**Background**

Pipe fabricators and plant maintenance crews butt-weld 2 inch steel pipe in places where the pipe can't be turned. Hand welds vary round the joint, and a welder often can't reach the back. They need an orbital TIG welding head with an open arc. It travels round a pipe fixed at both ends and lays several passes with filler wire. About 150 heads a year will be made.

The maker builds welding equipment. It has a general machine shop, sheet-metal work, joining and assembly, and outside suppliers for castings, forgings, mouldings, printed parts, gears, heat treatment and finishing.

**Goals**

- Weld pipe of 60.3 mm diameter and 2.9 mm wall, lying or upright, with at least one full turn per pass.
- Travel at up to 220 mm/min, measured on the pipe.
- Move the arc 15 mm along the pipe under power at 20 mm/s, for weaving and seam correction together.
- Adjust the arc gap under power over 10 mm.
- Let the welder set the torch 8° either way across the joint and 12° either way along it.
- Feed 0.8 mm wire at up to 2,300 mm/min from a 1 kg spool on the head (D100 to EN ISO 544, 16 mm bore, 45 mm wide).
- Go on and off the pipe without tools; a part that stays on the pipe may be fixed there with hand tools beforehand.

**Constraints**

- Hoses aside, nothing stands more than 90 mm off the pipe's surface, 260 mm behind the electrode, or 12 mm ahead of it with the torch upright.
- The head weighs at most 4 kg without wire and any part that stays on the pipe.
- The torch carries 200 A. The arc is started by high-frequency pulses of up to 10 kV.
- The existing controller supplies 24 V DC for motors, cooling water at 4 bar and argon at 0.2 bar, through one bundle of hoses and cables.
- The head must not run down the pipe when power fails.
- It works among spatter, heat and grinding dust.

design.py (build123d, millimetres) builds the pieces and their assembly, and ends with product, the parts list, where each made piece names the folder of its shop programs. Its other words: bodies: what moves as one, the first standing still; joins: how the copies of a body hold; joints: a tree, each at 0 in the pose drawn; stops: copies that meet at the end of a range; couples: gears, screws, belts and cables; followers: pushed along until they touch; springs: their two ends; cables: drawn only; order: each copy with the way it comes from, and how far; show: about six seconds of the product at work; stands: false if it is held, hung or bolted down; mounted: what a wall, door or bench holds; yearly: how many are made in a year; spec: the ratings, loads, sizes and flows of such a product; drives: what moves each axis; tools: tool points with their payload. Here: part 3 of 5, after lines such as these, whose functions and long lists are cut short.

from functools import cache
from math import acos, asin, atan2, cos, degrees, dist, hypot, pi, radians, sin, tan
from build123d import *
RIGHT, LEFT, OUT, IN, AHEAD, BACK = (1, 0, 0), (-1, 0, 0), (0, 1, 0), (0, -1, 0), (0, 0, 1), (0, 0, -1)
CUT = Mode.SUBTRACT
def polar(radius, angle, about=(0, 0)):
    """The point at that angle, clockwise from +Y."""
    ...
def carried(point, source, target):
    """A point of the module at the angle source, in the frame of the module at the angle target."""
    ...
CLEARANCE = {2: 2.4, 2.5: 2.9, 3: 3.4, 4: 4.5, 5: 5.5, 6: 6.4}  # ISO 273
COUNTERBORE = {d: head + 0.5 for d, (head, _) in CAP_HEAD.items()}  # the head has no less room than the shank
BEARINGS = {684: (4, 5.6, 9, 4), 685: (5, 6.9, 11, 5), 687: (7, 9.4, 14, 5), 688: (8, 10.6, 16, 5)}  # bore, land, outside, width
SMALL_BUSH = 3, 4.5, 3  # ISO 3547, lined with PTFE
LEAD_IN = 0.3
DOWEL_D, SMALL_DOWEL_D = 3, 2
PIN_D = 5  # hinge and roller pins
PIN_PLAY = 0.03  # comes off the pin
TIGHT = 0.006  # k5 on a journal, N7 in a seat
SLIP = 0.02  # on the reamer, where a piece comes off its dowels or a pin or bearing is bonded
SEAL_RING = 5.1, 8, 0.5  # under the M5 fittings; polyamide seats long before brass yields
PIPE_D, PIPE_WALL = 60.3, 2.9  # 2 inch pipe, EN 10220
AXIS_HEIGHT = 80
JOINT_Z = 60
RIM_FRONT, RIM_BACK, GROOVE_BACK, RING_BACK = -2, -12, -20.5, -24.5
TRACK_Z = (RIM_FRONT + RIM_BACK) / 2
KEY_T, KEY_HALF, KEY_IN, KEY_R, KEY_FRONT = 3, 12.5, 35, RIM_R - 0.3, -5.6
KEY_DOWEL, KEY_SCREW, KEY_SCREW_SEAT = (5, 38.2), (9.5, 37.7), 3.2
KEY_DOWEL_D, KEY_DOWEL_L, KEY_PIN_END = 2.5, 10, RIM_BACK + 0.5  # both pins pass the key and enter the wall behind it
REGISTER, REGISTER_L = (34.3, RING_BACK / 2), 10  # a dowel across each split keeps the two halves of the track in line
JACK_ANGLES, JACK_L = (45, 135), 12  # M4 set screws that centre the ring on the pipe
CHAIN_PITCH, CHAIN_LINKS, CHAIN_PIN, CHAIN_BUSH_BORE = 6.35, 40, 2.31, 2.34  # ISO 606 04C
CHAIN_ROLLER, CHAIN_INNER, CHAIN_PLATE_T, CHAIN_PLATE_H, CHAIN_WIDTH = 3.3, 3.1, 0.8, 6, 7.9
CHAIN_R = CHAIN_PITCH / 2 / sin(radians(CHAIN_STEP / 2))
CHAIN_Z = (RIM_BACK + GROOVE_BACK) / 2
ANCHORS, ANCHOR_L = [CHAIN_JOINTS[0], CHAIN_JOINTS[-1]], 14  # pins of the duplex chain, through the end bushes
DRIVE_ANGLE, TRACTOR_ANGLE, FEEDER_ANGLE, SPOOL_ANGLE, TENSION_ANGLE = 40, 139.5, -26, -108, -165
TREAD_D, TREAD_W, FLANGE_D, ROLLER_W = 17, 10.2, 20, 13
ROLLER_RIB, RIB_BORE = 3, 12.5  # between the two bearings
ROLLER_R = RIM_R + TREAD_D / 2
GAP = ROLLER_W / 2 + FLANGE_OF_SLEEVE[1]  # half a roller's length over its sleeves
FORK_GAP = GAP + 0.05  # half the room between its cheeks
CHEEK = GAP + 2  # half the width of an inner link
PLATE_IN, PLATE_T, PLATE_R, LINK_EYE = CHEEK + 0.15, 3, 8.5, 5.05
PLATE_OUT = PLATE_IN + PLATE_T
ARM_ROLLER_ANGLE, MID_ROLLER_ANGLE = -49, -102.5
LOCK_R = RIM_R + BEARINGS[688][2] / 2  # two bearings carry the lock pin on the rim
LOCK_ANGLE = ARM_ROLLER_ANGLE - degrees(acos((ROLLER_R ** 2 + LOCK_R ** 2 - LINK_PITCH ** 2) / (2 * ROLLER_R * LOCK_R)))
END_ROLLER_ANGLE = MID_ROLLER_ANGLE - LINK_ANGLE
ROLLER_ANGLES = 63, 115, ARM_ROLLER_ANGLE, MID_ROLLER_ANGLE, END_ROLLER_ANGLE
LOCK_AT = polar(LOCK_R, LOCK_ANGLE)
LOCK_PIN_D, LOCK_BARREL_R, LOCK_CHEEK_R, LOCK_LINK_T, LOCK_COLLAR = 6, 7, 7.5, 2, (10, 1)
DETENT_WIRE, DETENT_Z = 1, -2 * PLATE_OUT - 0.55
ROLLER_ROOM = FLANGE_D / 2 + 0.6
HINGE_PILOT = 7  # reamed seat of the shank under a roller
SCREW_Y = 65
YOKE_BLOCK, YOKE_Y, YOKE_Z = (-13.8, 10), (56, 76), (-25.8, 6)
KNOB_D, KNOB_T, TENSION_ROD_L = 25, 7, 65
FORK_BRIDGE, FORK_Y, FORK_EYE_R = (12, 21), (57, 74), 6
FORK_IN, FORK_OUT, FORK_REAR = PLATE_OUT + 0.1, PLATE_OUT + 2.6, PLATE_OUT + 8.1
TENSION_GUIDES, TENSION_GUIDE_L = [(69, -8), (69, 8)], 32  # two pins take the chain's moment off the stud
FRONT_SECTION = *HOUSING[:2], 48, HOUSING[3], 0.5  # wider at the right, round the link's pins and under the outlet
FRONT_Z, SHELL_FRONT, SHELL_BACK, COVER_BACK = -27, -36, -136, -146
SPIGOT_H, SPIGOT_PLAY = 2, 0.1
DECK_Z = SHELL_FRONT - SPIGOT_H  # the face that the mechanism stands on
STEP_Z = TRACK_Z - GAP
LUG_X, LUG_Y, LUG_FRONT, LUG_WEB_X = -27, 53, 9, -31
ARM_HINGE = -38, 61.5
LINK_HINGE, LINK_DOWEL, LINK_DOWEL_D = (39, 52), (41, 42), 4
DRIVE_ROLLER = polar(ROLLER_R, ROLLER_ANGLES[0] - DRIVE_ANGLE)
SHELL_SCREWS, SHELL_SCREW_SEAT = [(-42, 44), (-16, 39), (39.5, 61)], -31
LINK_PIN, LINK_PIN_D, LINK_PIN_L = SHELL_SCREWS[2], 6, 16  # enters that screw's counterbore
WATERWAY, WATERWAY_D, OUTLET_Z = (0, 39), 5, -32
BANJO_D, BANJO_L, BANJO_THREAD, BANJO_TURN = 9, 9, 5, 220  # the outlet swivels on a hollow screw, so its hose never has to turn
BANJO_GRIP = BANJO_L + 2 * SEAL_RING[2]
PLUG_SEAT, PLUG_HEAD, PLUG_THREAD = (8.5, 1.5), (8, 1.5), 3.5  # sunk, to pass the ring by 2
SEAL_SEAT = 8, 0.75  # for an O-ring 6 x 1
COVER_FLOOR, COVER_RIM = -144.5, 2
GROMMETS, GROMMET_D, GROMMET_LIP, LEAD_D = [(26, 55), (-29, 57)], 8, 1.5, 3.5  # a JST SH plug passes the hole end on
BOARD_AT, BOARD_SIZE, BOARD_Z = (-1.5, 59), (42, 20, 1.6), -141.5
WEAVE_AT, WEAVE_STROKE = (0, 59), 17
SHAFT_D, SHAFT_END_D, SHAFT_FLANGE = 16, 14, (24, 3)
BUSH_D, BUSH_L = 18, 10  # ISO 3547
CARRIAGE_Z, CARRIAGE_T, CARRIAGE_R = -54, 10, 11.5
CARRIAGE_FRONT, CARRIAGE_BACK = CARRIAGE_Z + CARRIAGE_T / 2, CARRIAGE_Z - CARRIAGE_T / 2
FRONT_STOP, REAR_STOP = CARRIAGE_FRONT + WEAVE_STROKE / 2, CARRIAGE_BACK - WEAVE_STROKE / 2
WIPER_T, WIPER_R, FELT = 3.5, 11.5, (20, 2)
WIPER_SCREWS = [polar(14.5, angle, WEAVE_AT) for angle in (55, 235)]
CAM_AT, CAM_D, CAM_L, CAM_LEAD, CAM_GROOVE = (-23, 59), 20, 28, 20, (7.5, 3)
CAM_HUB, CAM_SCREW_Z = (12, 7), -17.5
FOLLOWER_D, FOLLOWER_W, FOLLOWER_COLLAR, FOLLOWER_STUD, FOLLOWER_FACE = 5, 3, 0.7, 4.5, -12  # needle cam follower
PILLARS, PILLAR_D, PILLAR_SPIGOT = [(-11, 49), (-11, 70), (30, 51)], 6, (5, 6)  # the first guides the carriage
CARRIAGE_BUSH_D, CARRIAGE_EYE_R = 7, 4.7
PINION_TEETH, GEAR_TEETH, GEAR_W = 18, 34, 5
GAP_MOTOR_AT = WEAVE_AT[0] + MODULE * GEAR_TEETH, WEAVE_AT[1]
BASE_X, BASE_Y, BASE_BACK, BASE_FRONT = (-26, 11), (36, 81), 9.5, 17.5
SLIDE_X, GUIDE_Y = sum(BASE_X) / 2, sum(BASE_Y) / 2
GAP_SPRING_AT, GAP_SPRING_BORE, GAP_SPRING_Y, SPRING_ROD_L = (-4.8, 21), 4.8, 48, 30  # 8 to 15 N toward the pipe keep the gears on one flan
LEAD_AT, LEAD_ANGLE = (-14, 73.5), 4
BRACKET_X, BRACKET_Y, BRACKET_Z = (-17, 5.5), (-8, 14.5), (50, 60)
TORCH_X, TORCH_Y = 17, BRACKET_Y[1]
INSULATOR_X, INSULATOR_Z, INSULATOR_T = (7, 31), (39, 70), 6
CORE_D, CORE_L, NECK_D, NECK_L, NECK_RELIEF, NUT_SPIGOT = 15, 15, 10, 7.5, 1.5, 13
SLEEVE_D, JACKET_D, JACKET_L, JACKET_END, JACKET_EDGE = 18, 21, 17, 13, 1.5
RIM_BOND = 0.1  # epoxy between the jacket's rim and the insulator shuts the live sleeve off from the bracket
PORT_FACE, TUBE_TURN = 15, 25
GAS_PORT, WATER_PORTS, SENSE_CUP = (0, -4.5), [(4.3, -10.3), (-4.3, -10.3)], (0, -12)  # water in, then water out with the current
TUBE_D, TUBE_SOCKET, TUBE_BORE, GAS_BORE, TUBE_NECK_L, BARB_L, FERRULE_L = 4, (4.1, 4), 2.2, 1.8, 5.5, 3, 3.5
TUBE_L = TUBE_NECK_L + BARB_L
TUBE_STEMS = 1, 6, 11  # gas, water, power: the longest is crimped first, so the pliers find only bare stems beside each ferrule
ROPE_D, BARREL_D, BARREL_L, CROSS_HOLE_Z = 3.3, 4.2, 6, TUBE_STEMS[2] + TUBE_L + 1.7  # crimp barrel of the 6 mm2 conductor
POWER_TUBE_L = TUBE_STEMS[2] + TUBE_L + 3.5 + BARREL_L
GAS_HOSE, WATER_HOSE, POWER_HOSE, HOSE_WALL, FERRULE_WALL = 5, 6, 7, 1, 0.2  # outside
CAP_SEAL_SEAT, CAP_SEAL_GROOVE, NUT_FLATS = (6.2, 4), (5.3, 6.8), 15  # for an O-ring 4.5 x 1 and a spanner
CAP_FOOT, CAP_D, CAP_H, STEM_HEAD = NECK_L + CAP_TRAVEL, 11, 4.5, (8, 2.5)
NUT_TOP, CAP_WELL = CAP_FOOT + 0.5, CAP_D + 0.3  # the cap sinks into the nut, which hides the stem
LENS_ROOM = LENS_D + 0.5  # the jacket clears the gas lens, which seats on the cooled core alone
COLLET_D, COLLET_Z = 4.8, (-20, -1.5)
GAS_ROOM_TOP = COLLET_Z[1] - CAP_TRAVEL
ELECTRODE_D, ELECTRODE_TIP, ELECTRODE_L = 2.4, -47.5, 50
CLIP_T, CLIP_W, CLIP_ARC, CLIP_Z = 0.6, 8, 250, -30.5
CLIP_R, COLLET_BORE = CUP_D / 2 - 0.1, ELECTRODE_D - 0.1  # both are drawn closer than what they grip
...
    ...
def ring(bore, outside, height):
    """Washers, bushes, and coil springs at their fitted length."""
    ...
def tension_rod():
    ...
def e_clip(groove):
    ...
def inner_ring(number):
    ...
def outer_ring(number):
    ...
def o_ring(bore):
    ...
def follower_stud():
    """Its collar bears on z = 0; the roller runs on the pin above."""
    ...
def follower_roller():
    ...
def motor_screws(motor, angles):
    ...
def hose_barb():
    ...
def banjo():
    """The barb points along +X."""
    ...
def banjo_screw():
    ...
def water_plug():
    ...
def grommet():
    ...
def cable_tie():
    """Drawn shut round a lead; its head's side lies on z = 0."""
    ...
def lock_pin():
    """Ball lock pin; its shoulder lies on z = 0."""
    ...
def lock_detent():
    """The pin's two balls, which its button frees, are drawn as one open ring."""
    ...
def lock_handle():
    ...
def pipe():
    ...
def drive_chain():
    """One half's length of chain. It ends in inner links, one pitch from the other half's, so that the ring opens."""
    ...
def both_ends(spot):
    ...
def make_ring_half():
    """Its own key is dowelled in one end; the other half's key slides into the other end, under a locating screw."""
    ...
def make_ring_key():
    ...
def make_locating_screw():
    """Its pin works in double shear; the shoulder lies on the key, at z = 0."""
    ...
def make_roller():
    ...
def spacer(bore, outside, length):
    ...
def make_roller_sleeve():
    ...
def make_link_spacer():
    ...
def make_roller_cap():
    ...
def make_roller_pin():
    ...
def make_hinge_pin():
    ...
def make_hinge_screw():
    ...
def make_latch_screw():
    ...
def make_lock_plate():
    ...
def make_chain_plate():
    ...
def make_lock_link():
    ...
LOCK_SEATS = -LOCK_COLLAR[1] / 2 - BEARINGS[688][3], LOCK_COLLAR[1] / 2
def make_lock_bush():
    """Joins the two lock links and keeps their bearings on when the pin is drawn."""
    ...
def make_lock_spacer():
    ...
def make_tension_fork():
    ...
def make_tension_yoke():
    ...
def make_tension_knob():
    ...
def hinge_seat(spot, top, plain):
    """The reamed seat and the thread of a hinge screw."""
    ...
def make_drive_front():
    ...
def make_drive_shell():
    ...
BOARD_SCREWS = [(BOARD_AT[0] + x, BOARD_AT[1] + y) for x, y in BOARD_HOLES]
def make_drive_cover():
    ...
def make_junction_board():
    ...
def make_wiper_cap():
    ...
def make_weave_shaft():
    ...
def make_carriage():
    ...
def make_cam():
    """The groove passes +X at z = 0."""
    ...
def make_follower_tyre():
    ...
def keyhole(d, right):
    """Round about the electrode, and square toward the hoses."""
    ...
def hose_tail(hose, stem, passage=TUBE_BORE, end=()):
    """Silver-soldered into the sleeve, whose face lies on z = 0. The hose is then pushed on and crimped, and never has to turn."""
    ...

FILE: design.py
def make_torch_tube():
    with BuildPart() as tube:
        hose_tail(GAS_HOSE, TUBE_STEMS[0], GAS_BORE)
    return tube.part


def make_long_torch_tube():
    with BuildPart() as tube:
        hose_tail(WATER_HOSE, TUBE_STEMS[1])
    return tube.part


def make_power_tube():
    """The conductor is crimped in the barrel; the water leaves by the cross hole and flows on round it, inside the hose."""
    stem, floor = TUBE_STEMS[2], POWER_TUBE_L - BARREL_L
    with BuildPart() as tube:
        hose_tail(POWER_HOSE, stem, end=[(BARREL_D, stem + TUBE_L), (BARREL_D, POWER_TUBE_L), (ROPE_D, POWER_TUBE_L), (ROPE_D, floor), (TUBE_BORE, floor)])
        drilled([(BARREL_D / 2, 0, CROSS_HOLE_Z)], RIGHT, 2, BARREL_D)
    return tube.part


def make_torch_jacket():
    with BuildPart() as jacket:
        with BuildSketch(level(-RIM_BOND)):
            keyhole(JACKET_D, JACKET_END)
        extrude(amount=RIM_BOND - JACKET_L)
        fillet(jacket.edges().group_by(Axis.Z)[0].sort_by(Axis.X)[:-1], JACKET_EDGE)
        with BuildSketch():
            keyhole(SLEEVE_D + 0.1, PORT_FACE)
        extrude(amount=-CORE_L, mode=CUT)
        drilled([(0, 0, -CORE_L)], AHEAD, LENS_ROOM, JACKET_L - CORE_L)
    return jacket.part


def make_torch_nut():
    with BuildPart() as nut:
        turned([(NECK_D, NECK_RELIEF), (NUT_SPIGOT - 0.1, NECK_RELIEF, 0.3), (NUT_SPIGOT - 0.1, INSULATOR_T), (17, INSULATOR_T), (17, NUT_TOP, 0.6), (CAP_WELL, NUT_TOP), (CAP_WELL, NECK_L), (NECK_D, NECK_L)])
        for side in (-1, 1):
            block((side * NUT_FLATS / 2, side * NUT_FLATS), (-10, 10), (INSULATOR_T, NUT_TOP), CUT)
    return nut.part


def make_cap_stem():
    """Its tip pushes the collet; the head is knurled, to key the cap's epoxy."""
    head, top, (low, high) = STEM_HEAD[0], CAP_FOOT + STEM_HEAD[1], CAP_SEAL_GROOVE
    with BuildPart() as stem:
        turned([(0, top), (head, top, 0.3), (head, CAP_FOOT), (6, CAP_FOOT), (6, high), (4.6, high), (4.6, low), (6, low), (6, COLLET_Z[1], 0.6), (0, COLLET_Z[1])])
        drilled([(0, 0, COLLET_Z[1])], BACK, 2.6, ELECTRODE_TIP + ELECTRODE_L - GAS_ROOM_TOP + 0.5, through=False)
    return stem.part


def make_back_cap():
    """Closed over the stem's head, and knurled for the fingers."""
    bore, depth = STEM_HEAD[0] + 0.1, STEM_HEAD[1]
    with BuildPart() as cap:
        turned([(0, depth), (bore, depth), (bore, 0), (CAP_D, 0), (CAP_D, CAP_H, 0.6), (0, CAP_H)])
    return cap.part


def make_cup_clip():
    with BuildPart() as clip:
        with BuildSketch(Plane.XZ):
            window((CLIP_R, CLIP_R + CLIP_T), (0, CLIP_W))
        revolve(axis=Axis.Z, revolution_arc=CLIP_ARC)
    return clip.part


# ---------------------------------------------------------------- Nozzle adjuster

def make_adjuster_frame():
    (x, y), leg = HEIGHT_SCREW, (FRAME_X[0], BRACKET_X[0] - 0.05)
    with BuildPart() as frame:
        with BuildSketch(level(BRACKET_Z[1])):
            outline([(leg[0], BRACKET_Y[0]), (FRAME_X[1], BRACKET_Y[0]), (FRAME_X[1], FRAME_Y[1]), (leg[1], FRAME_Y[1]), (leg[1], FRAME_LEG_TOP, 3.1), (leg[0], FRAME_LEG_TOP)])
        extrude(amount=FRAME_Z[1] - BRACKET_Z[1])
        block(leg, (BRACKET_Y[0], FRAME_LEG_TOP), FRAME_Z)
        block(leg, (FRAME_Y[0], FRAME_LEG_TOP), (FRAME_Z[0], LEVER_FACE))
        with BuildSketch(level(BRACKET_Z[1])):
            belt([(x, y - HEIGHT_RANGE + 0.1, 2.1), (x, y + HEIGHT_RANGE - 0.1, 2.1)])
        extrude(amount=FRAME_Z[1] - BRACKET_Z[1], mode=CUT)
        tapped([(LEVER_X, FRAME_Y[0], LEVER_Z)], IN, 3, SHOULDER_THREAD + 0.8)
        tapped(at_x(FRAME_X[0], BAR_SCREWS), LEFT, 2.5, 4.7)
        tapped([(*FRAME_SCREW, LEVER_FACE)], AHEAD, 2, 4.7)
    return frame.part


def make_adjuster_bar():
    face = FRAME_X[0] - BAR_T
    with BuildPart() as bar:
        with BuildSketch(beside(face)):
            belt([(THUMB_Y, THUMB_Z, BAR_R), (BAR_Y[1] - 3.5, BAR_KNEE, 3.5)])
            window(BAR_Y, (BAR_KNEE, FRAME_Z[1]))
        extrude(amount=BAR_T)
        block((BAR_SEAT_X, FRAME_X[0]), (THUMB_Y - BAR_R - 1, BAR_Y[1]), (THUMB_Z - BAR_R - 1, BAR_NOTCH_Z), CUT)
        cleared(at_x(face, BAR_SCREWS), LEFT, 2.5, BAR_T, counterbore=2.5)
        tapped([(face, THUMB_Y, THUMB_Z)], LEFT, 3, BAR_SEAT_X - face, through=True)
    return bar.part


def make_adjuster_lever():
    low, rear = LEVER_TOP - LEVER_T, 2 * LEVER_Z - LEVER_FACE
    with BuildPart() as lever:
        with BuildSketch(above(LEVER_TOP)):
            window((LEVER_X - 4, LEVER_X + 4), (rear, LEVER_FACE))
            window((LEVER_X, 0), (LEVER_FACE - 5, LEVER_FACE))
        extrude(amount=LEVER_T)
        with BuildSketch(beside(LEVER_TAIL[0])):
            outline([(LEVER_TOP, rear), (low, rear), (THUMB_Y - 5.5, THUMB_Z - 2, 3), (THUMB_Y + 2, THUMB_Z - 5.5, 3)])
        extrude(amount=LEVER_TAIL[1] - LEVER_TAIL[0])
        reamed([(LEVER_X, LEVER_TOP, LEVER_Z)], OUT, SHOULDER_D, LEVER_T)
        tapped([(*HOLDER_AT, LEVER_FACE)], AHEAD, 3, 5, through=True)
        drilled([(LEVER_TAIL[0], THUMB_Y, THUMB_Z)], LEFT, 3.5, LEVER_TAIL[1] - LEVER_TAIL[0])
    return lever.part


THUMB_GROOVE = THUMB_WHEEL_X - LEVER_TAIL[1]


def make_thumb_screw():
    d, thickness = THUMB_WHEEL
    with BuildPart() as screw:
        turned([(0, thickness), (d, thickness, 0.4), (d, 0, 0.4), (2.3, 0), (2.3, -2), (3, -2), (3, THUMB_GROOVE + 0.2), (2.3, THUMB_GROOVE + 0.2), (2.3, THUMB_GROOVE - 0.6), (3, THUMB_GROOVE - 0.6), (3, THUMB_GROOVE - 1.8, 0.3), (0, THUMB_GROOVE - 1.8)])
        drilled([(0, side * THUMB_HOLE_R, thickness) for side in (-1, 1)], AHEAD, 1.5, thickness)
    return screw.part


def along_nozzle(x, y=0):
    """A point of the holder, x toward the tip and y above the nozzle's axis."""
    return polar(x, 90 + NOZZLE_ANGLE, polar(y - NOZZLE_DROP, NOZZLE_ANGLE))


NOZZLE_WAY, NOZZLE_Z = (*polar(1, 90 + NOZZLE_ANGLE), 0), JOINT_Z - LEVER_FACE


def make_nozzle_holder():
    low = -3.6
    with BuildPart() as holder:
        with BuildSketch():
            outline([along_nozzle(0, -3), along_nozzle(7, -3), along_nozzle(7, 3), (4.5, low), (4.5, 4.5, 0.5), (-10, 4.5, 0.5), (-10, low, 0.5), (low * tan(radians(NOZZLE_ANGLE)), low, 2.1)])
        extrude(amount=HOLDER_H)
        block((-12, -4.5), (low - 2, 6), (0, HOLDER_BOSS_H - 2), CUT)
        block((-12, 6), (-15, low), (HOLDER_BOSS_H, HOLDER_H), CUT)
        cleared([(0, 0, HOLDER_H)], AHEAD, 3, HOLDER_H, counterbore=3)
        hole("drilled", [(-6.5, 0.4, HOLDER_H)], AHEAD, CLEARANCE[2.5], 6, True, head=(COUNTERBORE[2.5], 3))
        reamed([(*along_nozzle(7), NOZZLE_Z)], NOZZLE_WAY, NOZZLE_D, 9)
        tapped([(*along_nozzle(NOZZLE_SCREW_X), HOLDER_BOSS_H)], AHEAD, 2.5, HOLDER_BOSS_H - NOZZLE_Z - 1, through=True)
    return holder.part


def make_wire_nozzle():
    d = NOZZLE_D  # bright bar, h9
    seam = [(d, NOZZLE_SEAM[0]), (d - 0.3, NOZZLE_SEAM[0]), (d - 0.3, NOZZLE_SEAM[1]), (d, NOZZLE_SEAM[1])]
    with BuildPart() as nozzle:
        turned([(1, 0), (2.6, 0), (2.6, NOZZLE_TAPER[0]), (d, NOZZLE_TAPER[1]), *seam, (d, -NOZZLE_L, 0.3), (2.5, -NOZZLE_L), (2.5, LINER_END), (1, LINER_END + 0.3)])
    return nozzle.part


# ---------------------------------------------------------------- Tractor

def hose_grooves():
    for x, (width, depth) in zip(HOSE_X, HOSE_GROOVES):
        block((x - width / 2, x + width / 2), (TRACTOR_OUT - depth, TRACTOR_OUT + 1), (TRACTOR_BACK - 1, 1), CUT)


def eared_section(sketch):
    outline(TRACTOR_SECTION)
    belt([(TRACTOR_HALF - EAR_R, EAR_AT[1] + 3, EAR_R + 3), (*EAR_AT, EAR_R)])
    blend(sketch, 5.1)


def hose_screws(zs):
    return [(x, z) for x in HOSE_SCREW_X for z in zs]


TRAVEL_SCREW_ANGLES = 45, 135, 225, 315
TRAVEL_MOTOR_SCREWS = [(x, SPROCKET_AT[1] + y) for x, y in motor_screws(TRAVEL_MOTOR, TRAVEL_SCREW_ANGLES)]
TRAVEL_SCREW_SEAT = NOSE_FACE - 1.5  # shallow, to leave the bearings' seat its wall


def make_tractor_nose():
    with BuildPart() as nose:
        with BuildSketch(level(NOSE_BACK)) as section:
            outline(TRACTOR_SECTION)
            disc(TRACTOR_ROLLER, EAR_R)
            blend(section, 5.1)
        extrude(amount=NOSE_FRONT - NOSE_BACK)
        with BuildSketch(level(NOSE_FACE)):
            Circle(RING_ROOM)
            disc(SPROCKET_AT, SPROCKET_ROOM)
            window((-40, 40), (30, 43))
        extrude(amount=-NOSE_FACE, mode=CUT)
        with BuildSketch(level(STEP_Z)):
            window((-40, 0), (30, TRACTOR_ROLLER[1] + ROLLER_ROOM))
        extrude(amount=-STEP_Z, mode=CUT)
        with BuildSketch(level(NOSE_FACE - EAR_T)) as ear:
            eared_section(ear)
        extrude(amount=EAR_T)
        hose_grooves()
        bored([(*SPROCKET_AT, NOSE_FACE)], AHEAD, SPROCKET_BORE, NOSE_FACE - SPROCKET_SEATS[1])
        hole("bored", [(*SPROCKET_AT, NOSE_FACE)], AHEAD, TRAVEL_MOTOR[4], NOSE_FACE - NOSE_BACK, True)  # the motor's pilot, and the bearings' shoulder
        tapped([(SPROCKET_AT[0], TRACTOR_IN, SPACER_SCREW_Z)], IN, 3, SPROCKET_AT[1] - TRACTOR_IN - SPROCKET_BORE / 2 + 0.2, through=True)
        cleared(at_z(NOSE_FACE, TRAVEL_MOTOR_SCREWS), AHEAD, 2.5, NOSE_FACE - NOSE_BACK, counterbore=NOSE_FACE - TRAVEL_SCREW_SEAT)
        cleared(at_z(NOSE_FACE, NOSE_SCREWS[:2]), AHEAD, 3, NOSE_FACE - NOSE_BACK, counterbore=NOSE_FACE - NOSE_SCREW_SEAT)
        cleared(at_z(NOSE_FRONT, NOSE_SCREWS[2:]), AHEAD, 3, NOSE_FRONT - NOSE_BACK, counterbore=NOSE_FRONT - NOSE_SCREW_SEAT)
        hinge_seat(TRACTOR_ROLLER, STEP_Z, HINGE_PILOT)
        reamed([(*EAR_AT, NOSE_FACE)], AHEAD, PIN_D, EAR_T)
        tapped(at_z(NOSE_FRONT, PLATE_SCREWS), AHEAD, 3, 7)
        dowelled(at_z(NOSE_FRONT, TRACTOR_DOWELS), AHEAD, TRACTOR_DOWEL_L - SIZE_LINK_T + NOSE_FRONT + 0.2, d=LINK_DOWEL_D)
        dowelled(at_z(NOSE_BACK, NOSE_DOWELS), BACK, 6.2)
        tapped(at_y(TRACTOR_OUT, hose_screws(CLAMP_Z)), OUT, 3, 6)
    return nose.part


def make_tractor_plate():
    """The clamping chain pulls on its ear, and its depth roller takes that pull to the rim, past the sprocket."""
    with BuildPart() as plate:
        with BuildSketch(level(NOSE_FRONT)) as section:
            eared_section(section)
        extrude(amount=-NOSE_FRONT)
        with BuildSketch():
            disc(SPROCKET_AT, SPROCKET_ROOM - 0.6)
        extrude(amount=-DEPTH_PIN_L)
        with BuildSketch():
            Circle(RING_ROOM)
            window((-40, 40), (30, 43))
            window((-50, TRACTOR_ROLLER[0] + ROLLER_ROOM), (20, TRACTOR_ROLLER[1] + ROLLER_ROOM), ROLLER_ROOM)
        extrude(amount=-DEPTH_PIN_L, mode=CUT)
        with BuildSketch(above(DEPTH_FORK[1][1])):
            window(DEPTH_FORK[0], DEPTH_FORK[2], 2.1)
        extrude(amount=DEPTH_FORK[1][1] - DEPTH_FORK[1][0], mode=CUT)
        hose_grooves()
        cleared(at_z(0, PLATE_SCREWS), AHEAD, 3, -NOSE_FRONT, counterbore=4)
        dowelled([(*DEPTH_AT, 0)], AHEAD, DEPTH_PIN_L, through=True, d=PIN_D)
        reamed(at_z(0, TRACTOR_DOWELS), AHEAD, LINK_DOWEL_D + SLIP, -NOSE_FRONT)
        reamed([(*EAR_AT, 0)], AHEAD, PIN_D, -NOSE_FRONT)
        tapped([(EAR_AT[0] + EAR_R, EAR_AT[1], NOSE_FRONT / 2)], RIGHT, 3, EAR_R - 1.5, through=True)
    return plate.part


SOCKET_SCREW, CAP_SCREW = (SOCKET_AT[0], TRACTOR_OUT, SOCKET_Z - 4), (TRACTOR_HALF, SPROCKET_AT[1], TRACTOR_BACK + CAP_SPIGOT / 2)


def make_tractor_housing():
    length = NOSE_BACK - TRACTOR_BACK
    with BuildPart() as housing:
        with BuildSketch(level(TRACTOR_BACK)):
            outline(TRACTOR_SECTION)
            disc(SPROCKET_AT, MOTOR_BORE / 2, CUT)
        extrude(amount=length)
        with BuildSketch(level(TRACTOR_BACK)):
            outline(PLUG_ROOM)
        extrude(amount=SOCKET_Z - SOCKET_L - TRACTOR_BACK, mode=CUT)
        with BuildSketch(above(TRACTOR_OUT)):
            window((P_CLIP_SEAT_X, TRACTOR_HALF + 10), (TRACTOR_BACK - 10, P_CLIP_SEAT_Z), P_CLIP_SEAT_R)
        extrude(amount=TRACTOR_OUT - P_CLIP_SEAT_Y, mode=CUT)
        hose_grooves()
        tapped(at_z(NOSE_BACK, NOSE_SCREWS), AHEAD, 3, 8)
        reamed(at_z(NOSE_BACK, NOSE_DOWELS), AHEAD, DOWEL_D + NOSE_DOWEL_PLAY, 6, through=False)
        bored([(*SOCKET_AT, TRACTOR_BACK)], BACK, SOCKET_D, SOCKET_Z - TRACTOR_BACK)
        tapped([(SHEATH_X + P_CLIP_SCREW, P_CLIP_SEAT_Y, SHEATH_Z)], OUT, 5, 8)
        drilled([(*SOCKET_AT, TRACTOR_BACK)], BACK, 13, HARNESS_Z - TRACTOR_BACK + 5, through=False)
        drilled([(-TRACTOR_HALF, HARNESS_Y, HARNESS_Z)], LEFT, HARNESS_BUSH[0], TRACTOR_HALF, through=False)
        tapped(at_y(TRACTOR_OUT, hose_screws(HOSE_COVER_Z)), OUT, 3, 6)
        tapped([SOCKET_SCREW], OUT, 3, TRACTOR_OUT - SOCKET_AT[1] - 7, through=True)
        tapped([CAP_SCREW], RIGHT, 3, TRACTOR_HALF - 14, through=True)
    return housing.part


def hose_plate(zs):
    with BuildPart() as plate:
        with BuildSketch(above(TRACTOR_OUT + PVC_T)):
            window((HOSE_SCREW_X[0] - 4.5, HOSE_SCREW_X[1] + 4.5), (min(zs) - 8, max(zs) + 8), 3)
        extrude(amount=PVC_T)
        cleared(at_y(TRACTOR_OUT + PVC_T, hose_screws(zs)), OUT, 3, PVC_T)
    return plate.part


def make_hose_cover():
    return hose_plate(HOSE_COVER_Z)


def make_hose_clamp():
    return hose_plate(CLAMP_Z)


def make_rear_cap():
    with BuildPart() as cap:
        turned([(0, -4), (32, -4, 1), (32, 0), (MOTOR_BORE - 0.1, 0), (MOTOR_BORE - 0.1, CAP_SPIGOT, 0.6), (20, CAP_SPIGOT), (20, 0), (0, 0)])
    return cap.part


def tooth_flank(turn):
    """Where a roller of the fixed chain touches the flank, once the sprocket has turned so far: a pin gear's offset epicycloid."""
    roller = Vector(polar(CHAIN_R, turn * SPROCKET_TEETH / CHAIN_LINKS))
    touch = roller + (Vector(0, CHAIN_R) - roller).normalized() * (CHAIN_ROLLER / 2 + TOOTH_PLAY)
    return (touch - Vector(SPROCKET_AT)).rotate(Axis.Z, -turn)


def make_sprocket():
    """A gap faces the ring, on -Y."""
    half, shoulder, end = SPROCKET_W / 2, NOSE_FACE - CHAIN_Z, SPROCKET_END - CHAIN_Z
    left = [tooth_flank(turn) for turn in FLANK_TURNS]
    right = [Vector(-point.X, point.Y) for point in left]
    root, beyond = Vector(0, CHAIN_ROLLER / 2 + ROOT_ROOM - SPROCKET_R), Vector(0, -SPROCKET_TIP_R - 1)
    with BuildSketch() as gap:
        close_bends([(left[0], root, right[0]), right[:3], right[2:], (beyond,) * 3, left[:1:-1], left[2::-1]], Mode.ADD)
    with BuildPart() as sprocket:
        turned([(0, half), (2 * SPROCKET_TIP_R, half, 0.4), (2 * SPROCKET_TIP_R, -half, 0.4), (10, -half), (10, shoulder), (SPROCKET_JOURNAL, shoulder), (SPROCKET_JOURNAL, end, 0.4), (0, end)])
        with BuildSketch():
            with PolarLocations(0, SPROCKET_TEETH):
                add(gap.sketch)
        extrude(amount=half, both=True, mode=CUT)
        with BuildSketch(Plane.XZ):
            side = [(TONGUE_W / 2 + TONGUE_LEAD, end), (TONGUE_W / 2, end + TONGUE_LEAD), (TONGUE_W / 2, end + 5.5)]
            outline(side + [(-x, z) for x, z in side[::-1]])
        extrude(amount=SPROCKET_JOURNAL, both=True, mode=CUT)  # for the motor's tongue
    return sprocket.part


def make_bearing_spacer():
    return spacer(12, BEARINGS[688][2] - PIN_PLAY, BEARING_SPACER_T)


def make_sprocket_sleeve():
    return spacer(BEARINGS[688][0] + 0.1, 10, BEARING_SPACER_T)


LINK_HINGES = [LINK_HINGE, carried(TRACTOR_ROLLER, TRACTOR_ANGLE, DRIVE_ANGLE)]
LINK_DOWELS = [carried(spot, TRACTOR_ANGLE, DRIVE_ANGLE) for spot in TRACTOR_DOWELS]


def make_size_link():
    """Two pins at each end carry the moment of the clamping chain, 19 N m with the knob hand tight; the screws hold the link on them."""
    with BuildPart() as link:
        with BuildSketch():
            outline(SIZE_LINK)
        extrude(amount=SIZE_LINK_T)
        reamed(at_z(SIZE_LINK_T, LINK_HINGES), AHEAD, PIN_D, SIZE_LINK_T)
        reamed(at_z(SIZE_LINK_T, LINK_DOWELS), AHEAD, LINK_DOWEL_D + SLIP, SIZE_LINK_T)
        reamed([(*LINK_DOWEL, SIZE_LINK_T)], AHEAD, LINK_PIN_D + SLIP, SIZE_LINK_T)
        dowelled([(*LINK_PIN, SIZE_LINK_T)], AHEAD, SIZE_LINK_T, through=True, d=LINK_PIN_D)
        for spot, d in SIZE_LINK_HOLES:
            drilled([(*spot, SIZE_LINK_T)], AHEAD, d, SIZE_LINK_T)
    return link.part


# ---------------------------------------------------------------- Wire feeder

def make_feeder_arm():
    x, y = ARM_ROLLER
    with BuildPart() as arm:
        with BuildSketch(level(ARM_BACK)):
            belt([(*ARM_END, ARM_END_R), (x, y, LOCK_CHEEK_R), (-2, 30, -18.5), (*ARM_PIN, ARM_TOP - ARM_PIN[1])])
        extrude(amount=2 * CHEEK)
        with BuildSketch(above(y + ROLLER_ROOM)):
            window((x - 11.7, x + 11.7), (TRACK_Z - FORK_GAP, TRACK_Z + FORK_GAP), 2.1)
        extrude(amount=30, mode=CUT)
        reamed([(*ARM_PIN, ARM_FRONT)], AHEAD, PIN_D, 2 * CHEEK)
        reamed([(*ARM_ROLLER, ARM_FRONT)], AHEAD, LINK_EYE, 2 * CHEEK)
        countersunk([(*ARM_END, ARM_FRONT)], AHEAD, 6, 2 * CHEEK)
        cleared(at_z(ARM_FRONT, ARM_SCREWS), AHEAD, 3, 2 * CHEEK)
        dowelled(at_y(ARM_TOP, [BEAM_PIVOT]), OUT, PIVOT_L - PIVOT_PROUD + 0.1, d=PIN_D)
        tapped(at_y(ARM_TOP, [ARM_TOP_SCREW]), OUT, 4, 7.2)
    return arm.part


def case_pocket(inset=0):
    width, low, high = CASE_POCKET
    window((DRUM_X - width / 2 + inset, DRUM_X + width / 2 - inset), (low + inset, high - inset), 3.2 - inset)


WIRE_MOTOR_SCREWS = [(DRUM_X + x, WIRE_MOTOR_Y + y) for x, y in motor_screws(WIRE_MOTOR, (90, 270))]


def make_feeder_case():
    shoulder = ARM_TOP - DRUM_FLANGE[1]
    with BuildPart() as case:
        with BuildSketch(level(CASE_BACK)):
            window((DRUM_X - CASE_HALF, DRUM_X + CASE_HALF), (CASE_IN, ARM_TOP), 1)
        extrude(amount=CASE_FRONT - CASE_BACK)
        with BuildSketch(level(CASE_FLOOR)):
            case_pocket()
        extrude(amount=CASE_FRONT - CASE_FLOOR, mode=CUT)
        bored([(DRUM_X, WIRE_MOTOR_Y, CASE_BACK)], BACK, WIRE_MOTOR[4], CASE_FLOOR - CASE_BACK, through=True)
        cleared(at_z(CASE_BACK, WIRE_MOTOR_SCREWS), BACK, 2.5, CASE_FLOOR - CASE_BACK)
        tapped(at_z(CASE_FRONT, LID_SCREWS), AHEAD, 2.5, 6.7)
        hole("bored", [(DRUM_X, ARM_TOP, DRUM_Z)], OUT, FLANGE_ROOM, DRUM_FLANGE[1])
        bored([(DRUM_X, shoulder, DRUM_Z)], OUT, BEARINGS[684][2] + SLIP, shoulder - CASE_POCKET[2], through=True)
        reamed([(DRUM_X, CASE_POCKET[1], DRUM_Z)], OUT, SMALL_BUSH[1], CASE_POCKET[1] - DRUM_BUSH_Y, through=False)
        tapped(at_x(DRUM_X - CASE_HALF, [GREASE_SCREW]), LEFT, 2.5, 4.7)
    return case.part

def make_feeder_lid():
    """The spring drops into the post from behind, and the pressure screw follows it."""
    left, right, face = DRUM_X - CASE_HALF, DRUM_X + CASE_HALF, CASE_FRONT + LID_T
    post = BEAM_SPRING_X, BEAM_SPRING_Y
    pad = (-11, 50, 2), (7.5, 50, 2), (BEAM_SPRING_X + 2, ARM_TOP - 2, 2)  # lies against the arm
    with BuildPart() as lid:
        with BuildSketch(level(CASE_FRONT)):
            outline([(left, CASE_IN, 1), (right, CASE_IN, 1), (right, pad[0][1], 3.1), *pad[1:3], (pad[2][0], ARM_TOP), (left, ARM_TOP, 1)])
        extrude(amount=ARM_BACK - CASE_FRONT)
        with BuildSketch(level(face)):
            outline([(left, CASE_IN), (pad[2][0], CASE_IN), (pad[2][0], pad[0][1]), pad[0], (pad[0][0], ARM_TOP), (left, ARM_TOP)])
        extrude(amount=ARM_BACK - face, mode=CUT)
        with BuildSketch(level(CASE_FRONT)) as neck:
            belt([(*post, POST_R), (BEAM_SPRING_X - 4, ARM_TOP - 4, 4)])
            window((right, BEAM_SPRING_X - 2), (ARM_TOP - 4, ARM_TOP))
            blend(neck, 3.1)
        extrude(amount=POST_Z[1] - CASE_FRONT)
        with BuildSketch(level(POST_Z[0])):
            disc(post, POST_R)
        extrude(amount=CASE_FRONT - POST_Z[0])
        with BuildSketch(level(CASE_FRONT)):
            case_pocket(SPIGOT_PLAY)
        extrude(amount=-1)
        cleared(at_z(face, LID_SCREWS), AHEAD, 2.5, LID_T)
        tapped(at_z(ARM_BACK, ARM_SCREWS), AHEAD, 3, 8)
        tapped([(*post, POST_Z[0])], BACK, PRESSURE_THREAD[0], POST_Z[1] - POST_Z[0], through=True, pitch=PRESSURE_THREAD[2])
    return lid.part


DRUM_SCREWS = [polar(DRUM_SCREW_R, angle) for angle in (0, 120, 240)]


def make_drum_shaft():
    """z = 0 is the drum's underside. Only the journal under the collar is tight; the rest slides through bearing, gear and bush."""
    bore, _, _, width = BEARINGS[684]
    journal, shank, tail = bore + TIGHT, bore - SLIP, SMALL_BUSH[0] - PIN_PLAY
    collar, step, end = ARM_TOP - DRUM_Y, WIRE_MOTOR_Y - BEVEL_BACK - DRUM_Y, DRUM_BUSH_Y - DRUM_Y
    with BuildPart() as part:
        turned([(0, DRUM_HUB[1]), (DRUM_HUB[0] - PIN_PLAY, DRUM_HUB[1], 0.4), (DRUM_HUB[0] - PIN_PLAY, 0), (5.4, 0), (5.4, collar), (journal, collar), (journal, collar - width), (shank, collar - width - LEAD_IN),
                (shank, step, LEAD_IN), (tail, step), (tail, end, LEAD_IN), (0, end)])
        block((-3, 3), (1.5, 3), DRUM_FLAT, CUT)
        tapped(at_z(DRUM_HUB[1], DRUM_SCREWS), AHEAD, 2.5, DRUM_HUB[1], through=True)
    return part.part


def make_drum():
    """The wire wedges in the V and stands proud of the rim, for the pinch roller to press on."""
    groove, flare = WIRE_Y - DRUM_Y, tan(radians(V_ANGLE / 2))
    apex = WIRE_D / 2 / sin(radians(V_ANGLE / 2)) + WIRE_D / 2 - WIRE_PROUD
    mouth, root = apex * flare, DRUM_D - 2 * apex + V_FLOOR / flare
    with BuildPart() as drum:
        turned([(0, DRUM_T), (DRUM_D, DRUM_T, 0.4), (DRUM_D, groove + mouth), (root, groove + V_FLOOR / 2), (root, groove - V_FLOOR / 2), (DRUM_D, groove - mouth), (DRUM_D, 0, 0.3), (DRUM_HUB[0], 0, LEAD_IN), (DRUM_HUB[0], DRUM_HUB[1]), (0, DRUM_HUB[1])])
        cleared(at_z(DRUM_T, DRUM_SCREWS), AHEAD, 2.5, DRUM_T - DRUM_HUB[1])
    return drum.part


def make_pressure_beam():
    (left, right), (rear, front), top = BEAM_X, BEAM_Z, ARM_TOP + 0.05 + BEAM_T
    with BuildPart() as beam:
        with BuildSketch(above(TAIL_TOP)):
            outline([(left, front, 0.5), (left, BEAM_LEG[1]), (*BEAM_LEG, 1.8), (BEAM_LEG[0], rear, 2.1), (right, rear), (right, rear + 9, 2), (BEAM_PIVOT[0] + 5, front, 4)])
        extrude(amount=TAIL_TOP - top + BEAM_T)
        block((left, TAIL_X), (top, TAIL_TOP), (BEAM_LEG[1], front), CUT)
        reamed(at_y(top, [BEAM_PIVOT]), OUT, LINK_EYE, BEAM_T)
        drilled([(WIRE_X, WIRE_Y, front)], AHEAD, CONDUIT_D + 0.1, front - rear)
        tapped([(left, WIRE_Y, CONDUIT_SCREW_Z)], LEFT, 2.5, WIRE_X - left - 1, through=True)
        hole("bored", [(BEAM_SPRING_X, BEAM_SPRING_Y, rear)], BACK, BEAM_SPRING_BORE, TAIL_SEAT)
        cleared([(left, WIRE_Y, SHOE_SCREW_Z)], LEFT, 2.5, BEAM_LEG[0] - left)
    return beam.part


def make_wire_shoe():
    left, inner, height = BEAM_X[0], DRUM_X - DRUM_D / 2 - 0.6, SHOE_Y[1] - SHOE_Y[0]
    with BuildPart() as shoe:
        with BuildSketch(above(SHOE_Y[1])):
            outline([(left, BEAM_LEG[1] - 0.05), (left, SHOE_BACK, 1), (WIRE_X + 3.2, SHOE_BACK, 1), (WIRE_X + 3.2, SHOE_BACK + 4.5), (inner, SHOE_BACK + 9, 4), (inner, SHOE_SCREW_Z + 4, 1), (BEAM_LEG[0], SHOE_SCREW_Z + 4, 1), (BEAM_LEG[0], BEAM_LEG[1] - 0.05, 1.6)])
        extrude(amount=height)
        with BuildSketch(above(SHOE_Y[1])):
            disc((WIRE_X, INLET_SCREW_Z), INLET_BOSS[0] / 2)
        extrude(amount=-INLET_BOSS[1])
        with BuildSketch(beside(PINCH_ROOM[0][0])):
            window(*PINCH_ROOM[1:], 1.1)
        extrude(amount=PINCH_D, mode=CUT)
        hole("reamed", [(PINCH_X, SHOE_Y[1], DRUM_Z)], OUT, SMALL_BUSH[0], height, True, head=(PINCH_PIN_HEAD[0] + 0.2, PINCH_PIN_HEAD[1]))
        hole("drilled", [(WIRE_X, WIRE_Y, SHOE_BACK)], BACK, 1.5, 9, True, head=(3.1, 5))
        tapped([(WIRE_X, SHOE_Y[1] + INLET_BOSS[1], INLET_SCREW_Z)], OUT, 2, SHOE_Y[1] + INLET_BOSS[1] - WIRE_Y - 1, through=True)
        tapped([(BEAM_LEG[0], WIRE_Y, SHOE_SCREW_Z)], LEFT, 2.5, inner - BEAM_LEG[0], through=True)
    return shoe.part


def make_pinch_roller():
    bore, side = SMALL_BUSH[1], PINCH_W / 2
    with BuildPart() as roller:
        turned([(bore, -side), (PINCH_D, -side, 0.3), (PINCH_D, side, 0.3), (bore, side, LEAD_IN)])
    return roller.part


def make_pinch_pin():
    """z = 0 is the roller's middle."""
    shank, (head, height), top, (low, high) = SMALL_BUSH[0] - PIN_PLAY, PINCH_PIN_HEAD, SHOE_Y[1] - WIRE_Y, PINCH_GROOVE
    with BuildPart() as pin:
        turned([(0, top), (head, top), (head, top - height), (shank, top - height), (shank, high), (2.3, high), (2.3, low), (shank, low), (shank, low - 1, LEAD_IN), (0, low - 1)])
    return pin.part


MOTOR_CAP_SCREW_Z = MOTOR_CAP_Z[1] - 3


def make_motor_cap():
    rear, front = MOTOR_CAP_Z
    with BuildPart() as cap:
        turned([(0, rear), (MOTOR_CAP_D, rear, 1), (MOTOR_CAP_D, front, 0.3), (WIRE_MOTOR[0] + 0.1, front, LEAD_IN), (WIRE_MOTOR[0] + 0.1, rear + 3), (0, rear + 3)])
        with BuildSketch(above(MOTOR_CAP_D / 2)):
            belt([(0, MOTOR_LEAD_Z, 2.25), (0, front, 2.25)])
        extrude(amount=3, mode=CUT)  # way of the motor's lead
        tapped([(0, -MOTOR_CAP_D / 2, MOTOR_CAP_SCREW_Z)], IN, 2.5, 3, through=True)
    return cap.part


# ---------------------------------------------------------------- Spool mount

def make_standoff():
    return spacer(CLEARANCE[6], STANDOFF_D, ARM_BACK - SWING_FRONT - STANDOFF_WASHER)


def make_swing_spacer():
    return spacer(SWING_SHOULDER[0] + 0.1, STANDOFF_D + 1, BLOCK_Z[0] - SWING_FRONT - SWING_STACK)


def make_swing_link():
    with BuildPart() as link:
        with BuildSketch(level(SWING_FRONT)):
            belt([(*SWING_ROOT, STANDOFF_D / 2), (*SWING_AT, STANDOFF_D / 2), (*STOP_LUG, STOP_LUG_R)])
        extrude(amount=-SWING_T)
        tapped(at_z(SWING_FRONT, (SWING_ROOT, SWING_AT)), AHEAD, 6, SWING_T, through=True)
    return link.part


def make_spool_block():
    (low, high), (inner, outer), thickness = BLOCK_X, BLOCK_Y, BLOCK_Z[1] - BLOCK_Z[0]
    with BuildPart() as part:
        with BuildSketch(level(BLOCK_Z[0])):
            outline([(low, inner), (high, inner), (high, outer - 6), (high - 6, outer), (low, outer)])
        extrude(amount=thickness)
        hole("reamed", [(*SWING_AT, BLOCK_Z[1])], AHEAD, SWING_SHOULDER[0], thickness, True, head=(SWING_HEAD[0] + 0.3, SWING_HEAD[1]))
        dowelled([(*STOP_PIN, BLOCK_Z[0])], BACK, STOP_PIN_IN + 0.2, d=STOP_PIN_D)
        tapped(at_y(outer, SPOOL_ARM_SCREWS), OUT, 3, 8)
    return part.part


SPOOL_ARM_OUT = BLOCK_Y[1] + SPOOL_ARM_T
GUARD_SPOTS = [(x, BLOCK_Y[1] + SPOOL_ARM_T / 2) for x in GUARD_SCREWS]


def make_spool_arm():
    with BuildPart() as arm:
        with BuildSketch(above(SPOOL_ARM_OUT)):
            outline(SPOOL_ARM)
        extrude(amount=SPOOL_ARM_T)
        cleared(at_y(SPOOL_ARM_OUT, SPOOL_ARM_SCREWS), OUT, 3, SPOOL_ARM_T)
        drilled([(0, SPOOL_ARM_OUT, SPOOL_Z)], OUT, 8.1, SPOOL_ARM_T)
        tapped(at_z(SPOOL_ARM_END, GUARD_SPOTS), BACK, 2.5, 5.3)
    return arm.part


def make_spool_guard():
    (low, high), (inner, outer), tab = GUARD_X, GUARD_Y, (GUARD_SCREWS[0] - 4.5, GUARD_SCREWS[1] + 4.5)
    with BuildPart() as guard:
        with BuildSketch(level(SPOOL_ARM_END)):
            outline([(low, inner, 4), (high, inner, 4), (high, outer, 4), (tab[1], outer, 2), (tab[1], SPOOL_ARM_OUT + 1, 2), (tab[0], SPOOL_ARM_OUT + 1, 2), (tab[0], outer, 2), (low, outer, 4)])
            with Locations(*GUARD_SPOTS):
                Circle(CLEARANCE[2.5] / 2, mode=CUT)
        extrude(amount=-GUARD_T)
    return guard.part


SPINDLE_HEAD, SPINDLE_STUD = SPOOL_Y - DRAG_GAP - BLOCK_Y[1], 14


def make_spindle():
    """z = 0 is the shoulder that the knob draws against the arm."""
    with BuildPart() as spindle:
        turned([(0, SPINDLE_STUD), (6, SPINDLE_STUD, 0.6), (6, SPOOL_ARM_T + 1.5), (4.6, SPOOL_ARM_T + 1.5), (4.6, SPOOL_ARM_T - 0.5), (8, SPOOL_ARM_T - 0.5, 0.4), (8, 0), (SPOOL_BORE - 0.2, 0, 0.5), (SPOOL_BORE - 0.2, SPINDLE_HEAD), (30, SPINDLE_HEAD), (30, SPINDLE_HEAD - 2.5, 0.5), (0, SPINDLE_HEAD - 2.5)])
    return spindle.part


def make_spool_knob():
    with BuildPart() as knob:
        turned([(0, 14), (25, 14, 0.7), (25, 8.5, 0.5), (17, 8.5), (17, 0, 0.4), (0, 0)])
        tapped([(0, 0, 0)], BACK, 6, 9.8)
    return knob.part


# ---------------------------------------------------------------- Frames and places

def module(angle):
    return Location(Plane((0, 0, AXIS_HEIGHT), x_dir=(1, 0, 0), z_dir=(0, -1, 0))) * Rot(0, 0, -angle)


RING, DRIVE, TRACTOR, FEEDER, SPOOL, TENSION = (module(a) for a in (0, DRIVE_ANGLE, TRACTOR_ANGLE, FEEDER_ANGLE, SPOOL_ANGLE, TENSION_ANGLE))
HALVES = RING, module(180)
WEAVE = DRIVE * Pos(*WEAVE_AT)
CAM = DRIVE * Pos(*CAM_AT, CARRIAGE_Z)
GAP_MOTOR = DRIVE * Pos(*GAP_MOTOR_AT)
MOTOR_GEAR = GAP_MOTOR * Rot(0, 0, 180 / GEAR_TEETH)
GUIDES = [DRIVE * Pos(x, GUIDE_Y, BASE_FRONT) * Rot(0, 0, turn) for x, turn in zip(BASE_X, (0, 180))]
MOUNT = DRIVE * Pos(*LEAD_AT) * Rot(0, 0, -LEAD_ANGLE)
TORCH = MOUNT * facing((TORCH_X, TORCH_Y, JOINT_Z), OUT) * Rot(0, 0, TUBE_TURN)
HOLDER = MOUNT * Pos(*HOLDER_AT, LEVER_FACE)
NOZZLE = HOLDER * facing((*along_nozzle(NOZZLE_REACH), NOZZLE_Z), NOZZLE_WAY)
TUBES = [TORCH * facing((PORT_FACE, *spot), RIGHT) for spot in (GAS_PORT, *WATER_PORTS)]
FERRULES = [tube * Pos(0, 0, stem + (TUBE_NECK_L - FERRULE_L) / 2) for tube, stem in zip(TUBES, TUBE_STEMS)]
TERMINAL = MOUNT * facing((TORCH_X + CLIP_R + CLIP_T, TORCH_Y + CLIP_Z + CLIP_W / 2, JOINT_Z), RIGHT)
EYELET = TERMINAL * Pos(0, 0, TERMINAL_FLANGE[1])
EARTH_LEAD = EYELET * Pos(0, -EYELET_REACH, EYELET_T)
PORTS = [DRIVE * facing((*WATERWAY, COVER_BACK), BACK), DRIVE * facing((FRONT_SECTION[2], WATERWAY[1], OUTLET_Z), RIGHT) * Rot(0, 0, BANJO_TURN), DRIVE * Pos(*WATERWAY, FRONT_Z - PLUG_SEAT[1])]
INLET, BANJO, PLUG = (port * Pos(0, 0, SEAL_RING[2]) for port in PORTS)
OUTLET = BANJO * facing((0, 0, BANJO_L / 2), RIGHT)
THUMB = MOUNT * facing((THUMB_WHEEL_X, THUMB_Y, THUMB_Z), LEFT)
SPROCKET = TRACTOR * Pos(*SPROCKET_AT)
DEPTH_ROLLER = TRACTOR * Pos(*DEPTH_AT, TRACK_Z)
SOCKET = TRACTOR * Pos(*SOCKET_AT, SOCKET_Z)
KNOB = TENSION * facing((YOKE_BLOCK[0], SCREW_Y, TRACK_Z), LEFT) * Rot(0, 0, -90)
ROLLERS = [RING * Pos(*polar(ROLLER_R, angle), TRACK_Z) for angle in ROLLER_ANGLES]
LOCK_ROLLER = RING * Pos(*LOCK_AT, TRACK_Z)
LOCK = LOCK_ROLLER * Pos(0, 0, PLATE_OUT)
FOLLOWER = DRIVE * facing((FOLLOWER_FACE, WEAVE_AT[1], CARRIAGE_Z), LEFT)
P_CLIP = TRACTOR * Location(Plane((SHEATH_X, P_CLIP_SEAT_Y, SHEATH_Z), x_dir=RIGHT, z_dir=OUT))
SWING = SPOOL * Pos(*SWING_AT, SWING_FRONT)
DRUM = FEEDER * facing((DRUM_X, DRUM_Y, DRUM_Z), OUT) * Rot(0, 0, 180 + 180 / BEVEL_TEETH)
DRUM_BEARING = DRUM * Pos(0, 0, ARM_TOP - DRUM_Y - BEARINGS[684][3])
WIRE_AXIS = FEEDER * Pos(DRUM_X, WIRE_MOTOR_Y)
MITRE_GEARS = [WIRE_AXIS * Pos(0, 0, DRUM_Z), DRUM * Pos(0, 0, WIRE_MOTOR_Y - DRUM_Y)]
PINCH = FEEDER * facing((PINCH_X, WIRE_Y, DRUM_Z), OUT)
PIVOT = FEEDER * facing((BEAM_PIVOT[0], ARM_TOP + PIVOT_PROUD, BEAM_PIVOT[1]), OUT)
REEL = SPOOL * facing((0, SPOOL_Y, SPOOL_Z), OUT)
BEAM_SPRING_BACK = BEAM_Z[0] + TAIL_SEAT - BEAM_SPRING_L
GAP_SPRING_L = BASE_Y[1] - GAP_SPRING_Y
LEVER_SPRING_L = LEVER_TAIL[0] - BAR_SEAT_X


def link_place(start, end):
    """On the track, from the pin at one angle toward the pin at the other."""
    a, b = (polar(LOCK_R if angle == LOCK_ANGLE else ROLLER_R, angle) for angle in (start, end))
    return RING * Pos(*a, TRACK_Z) * Rot(0, 0, degrees(atan2(b[1] - a[1], b[0] - a[0])))


def places(frames, spots, way=AHEAD):
    return [frame * facing(spot, way) for frame in (frames if isinstance(frames, (list, tuple)) else [frames]) for spot in spots]


def stacked(frames, *heights):
    return places(frames, [(0, 0, z) for z in heights])


def both_ways(frames):
    return [frame * facing((0, 0, 0), way) for frame in frames for way in (BACK, AHEAD)]


def copies(piece, *lists):
    return [place * piece for some in lists for place in some]


def make_lever_spring():
    return ring(3.8, 4.8, LEVER_SPRING_L)


def make_beam_spring():
    return ring(4.8, 8, BEAM_SPRING_L)


def make_gap_spring():
    return ring(3.3, 4.5, GAP_SPRING_L)


def ferrule(hose):
    """As crimped: it squeezes the hose's wall by a fifth."""
    return ring(hose - 0.4 * HOSE_WALL, hose + 2 * FERRULE_WALL, FERRULE_L)


if __name__ == "__main__":
    roller_seats = -ROLLER_W / 2, ROLLER_RIB / 2
    disc_rims = [SWING_SHIM[2] + k * DISC_FITTED for k in range(1, DISCS, 2)]  # rim to rim, so that the stack ends in inner edges, which the link carries all round
    assembly = Compound(children=[
        RING * pipe(),  # Pipe
        *copies(make_ring_half(), HALVES),  # Ring half
        *copies(make_ring_key(), stacked(HALVES, KEY_FRONT - KEY_T)),  # Ring key
        *copies(cap_screw(2.5, 5), places(HALVES, at_z(-KEY_SCREW_SEAT, both_ends(KEY_SCREW)))),  # Key screw
        *copies(dowel(KEY_DOWEL_D, KEY_DOWEL_L), places(HALVES, [(*KEY_DOWEL, KEY_PIN_END)])),  # Key dowel
        *copies(dowel(DOWEL_D, REGISTER_L), places(HALVES, [(-REGISTER_L / 2, *REGISTER)], RIGHT)),  # Ring dowel
        *copies(make_locating_screw(), places(HALVES, at_z(KEY_FRONT, both_ends(KEY_DOWEL)[1:]))),  # Locating screw
        *copies(drive_chain(), HALVES),  # Drive chain
        *copies(dowel(CHAIN_PIN, ANCHOR_L), places(HALVES, at_z(RING_BACK, ANCHORS))),  # Chain anchor
        *[half * facing((*polar(PIPE_D / 2 + JACK_L, a), TRACK_Z), (*polar(1, a), 0)) * set_screw(4, JACK_L) for half in HALVES for a in JACK_ANGLES],  # Ring set screw

        *copies(make_roller(), ROLLERS),  # Roller
        *copies(outer_ring(687), stacked(ROLLERS, *roller_seats)),  # Roller bearing outer
        *copies(inner_ring(687), stacked(ROLLERS, *roller_seats)),  # Roller bearing inner
        *copies(make_roller_sleeve(), both_ways(ROLLERS[:4])),  # Roller sleeve
        *copies(make_link_spacer(), both_ways(ROLLERS[4:])),  # Link spacer
        ROLLERS[0] * Pos(0, 0, GAP) * make_roller_cap(),  # Roller cap
        *copies(make_hinge_screw(), places(DRIVE, at_z(SIZE_LINK_T, [DRIVE_ROLLER, *LINK_HINGES]))),  # Hinge screw
        *copies(make_roller_pin(), stacked(ROLLERS[2:4], PLATE_OUT)),  # Roller pin
        *copies(e_clip(4), stacked(ROLLERS[2:4], -PLATE_OUT - 0.8)),  # Pin clip
        *copies(make_lock_plate(), stacked(link_place(ARM_ROLLER_ANGLE, LOCK_ANGLE), PLATE_IN, -PLATE_OUT)),  # Lock plate
        *copies(make_lock_link(), stacked(link_place(LOCK_ANGLE, MID_ROLLER_ANGLE), -FORK_GAP - LOCK_LINK_T, FORK_GAP)),  # Lock link
        LOCK_ROLLER * make_lock_bush(),  # Lock bush
        *copies(outer_ring(688), stacked(LOCK_ROLLER, *LOCK_SEATS)),  # Lock bearing outer
        *copies(inner_ring(688), stacked(LOCK_ROLLER, *LOCK_SEATS)),  # Lock bearing inner
        *copies(make_lock_spacer(), stacked(LOCK_ROLLER, -FORK_GAP, -LOCK_SEATS[0])),  # Lock spacer
        *copies(make_chain_plate(), stacked(link_place(MID_ROLLER_ANGLE, END_ROLLER_ANGLE), PLATE_IN, -PLATE_OUT)),  # Chain plate
        LOCK * lock_pin(),  # Lock pin
        LOCK * Pos(0, 0, DETENT_Z) * lock_detent(),  # Lock detent
        LOCK * lock_handle(),  # Lock handle
        ROLLERS[4] * Pos(0, 0, FORK_OUT) * make_latch_screw(),  # Latch screw
        TENSION * Pos(0, 0, TRACK_Z) * make_tension_fork(),  # Tension fork
        *copies(dowel(PIN_D, TENSION_GUIDE_L), places(TENSION * Pos(0, 0, TRACK_Z), at_x(FORK_BRIDGE[1], TENSION_GUIDES), LEFT)),  # Tension guide
        TENSION * make_tension_yoke(),  # Tension yoke
        KNOB * make_tension_knob(),  # Tension knob
        KNOB * Pos(0, 0, KNOB_T) * tension_rod(),  # Tension rod
        KNOB * facing((0, 3 + 8, KNOB_T / 2), OUT) * set_screw(3, 8),  # Knob set screw
        *copies(make_hinge_pin(), [DRIVE * Pos(*ARM_HINGE, LUG_FRONT), TRACTOR * Pos(*EAR_AT)]),  # Hinge pin
        DRIVE * facing((ARM_HINGE[0], ARM_HINGE[1] - (PIN_D - PIN_PLAY) / 2 - 6, (LUG_FRONT + ARM_FRONT) / 2), IN) * set_screw(3, 6),  # Lug set screw
        TRACTOR * facing((EAR_AT[0] + (PIN_D - PIN_PLAY) / 2 + 4, EAR_AT[1], NOSE_FRONT / 2), RIGHT) * set_screw(3, 4),  # Ear set screw

        DRIVE * make_drive_front(),  # Drive front
        DRIVE * make_drive_shell(),  # Drive shell
        DRIVE * make_drive_cover(),  # Drive cover
        *copies(cap_screw(3, 12), places(DRIVE, at_z(SHELL_SCREW_SEAT, SHELL_SCREWS))),  # Shell screw
        *copies(cap_screw(3, 12), places(DRIVE, at_z(COVER_BACK + 5, SHELL_SCREWS), BACK)),  # Cover screw

        *copies(o_ring(6), places(DRIVE, [(*WATERWAY, SHELL_FRONT - SEAL_SEAT[1] / 2), (*WATERWAY, SHELL_BACK + SEAL_SEAT[1] / 2)])),  # Water seal
        *copies(ring(*SEAL_RING), PORTS, stacked(BANJO, BANJO_L)),  # Sealing ring
        PLUG * water_plug(),  # Water plug
        BANJO * banjo(),  # Water outlet
        PORTS[1] * Pos(0, 0, BANJO_GRIP) * banjo_screw(),  # Outlet screw
        INLET * hose_barb(),  # Water inlet
        *copies(ferrule(WATER_HOSE), stacked([INLET, OUTLET], 9), FERRULES[1:2]),  # Water ferrule
        FERRULES[0] * ferrule(GAS_HOSE),  # Gas ferrule
        FERRULES[2] * ferrule(POWER_HOSE),  # Power ferrule
        *copies(grommet(), places(DRIVE, at_z(COVER_BACK, GROMMETS))),  # Grommet
        *[DRIVE * Pos(*spot, COVER_FLOOR + GROMMET_LIP) * Rot(0, 0, turn) * cable_tie() for spot, turn in zip(GROMMETS, (180, 270))],  # Cable tie
        DRIVE * Pos(*BOARD_AT, BOARD_Z) * make_junction_board(),  # Junction board
        *copies(cap_screw(2, 6), places(DRIVE, at_z(BOARD_Z + BOARD_SIZE[2], BOARD_SCREWS))),  # Board screw
        *copies(ring(SHAFT_D, BUSH_D, BUSH_L), stacked(WEAVE, STEP_Z - BUSH_L, FRONT_STOP + 0.5)),  # Weave bush
        DRIVE * Pos(0, 0, STEP_Z) * make_wiper_cap(),  # Wiper cap
        WEAVE * Pos(0, 0, STEP_Z) * ring(SHAFT_D - 0.04, *FELT),  # Wiper
        *copies(cap_screw(2.5, 8), places(DRIVE, at_z(STEP_Z + WIPER_T, WIPER_SCREWS))),  # Wiper screw
        WEAVE * make_weave_shaft(),  # Weave shaft
        DRIVE * Pos(0, 0, CARRIAGE_Z) * make_carriage(),  # Carriage
        WEAVE * facing((0, CARRIAGE_R, CARRIAGE_Z), OUT) * set_screw(3, 5),  # Carriage set screw
        DRIVE * Pos(*PILLARS[0], CARRIAGE_BACK) * ring(PILLAR_D, CARRIAGE_BUSH_D, CARRIAGE_T),  # Carriage bush
        FOLLOWER * follower_stud(),  # Follower
        FOLLOWER * follower_roller(),  # Follower roller
        FOLLOWER * make_follower_tyre(),  # Follower tyre
        CAM * make_cam(),  # Cam
        CAM * facing((0, 5.5, CAM_SCREW_Z), OUT) * set_screw(3, 4),  # Cam set screw
        DRIVE * Pos(*CAM_AT, DECK_Z) * outer_ring(684),  # Cam bearing outer
        DRIVE * Pos(*CAM_AT, DECK_Z) * inner_ring(684),  # Cam bearing inner
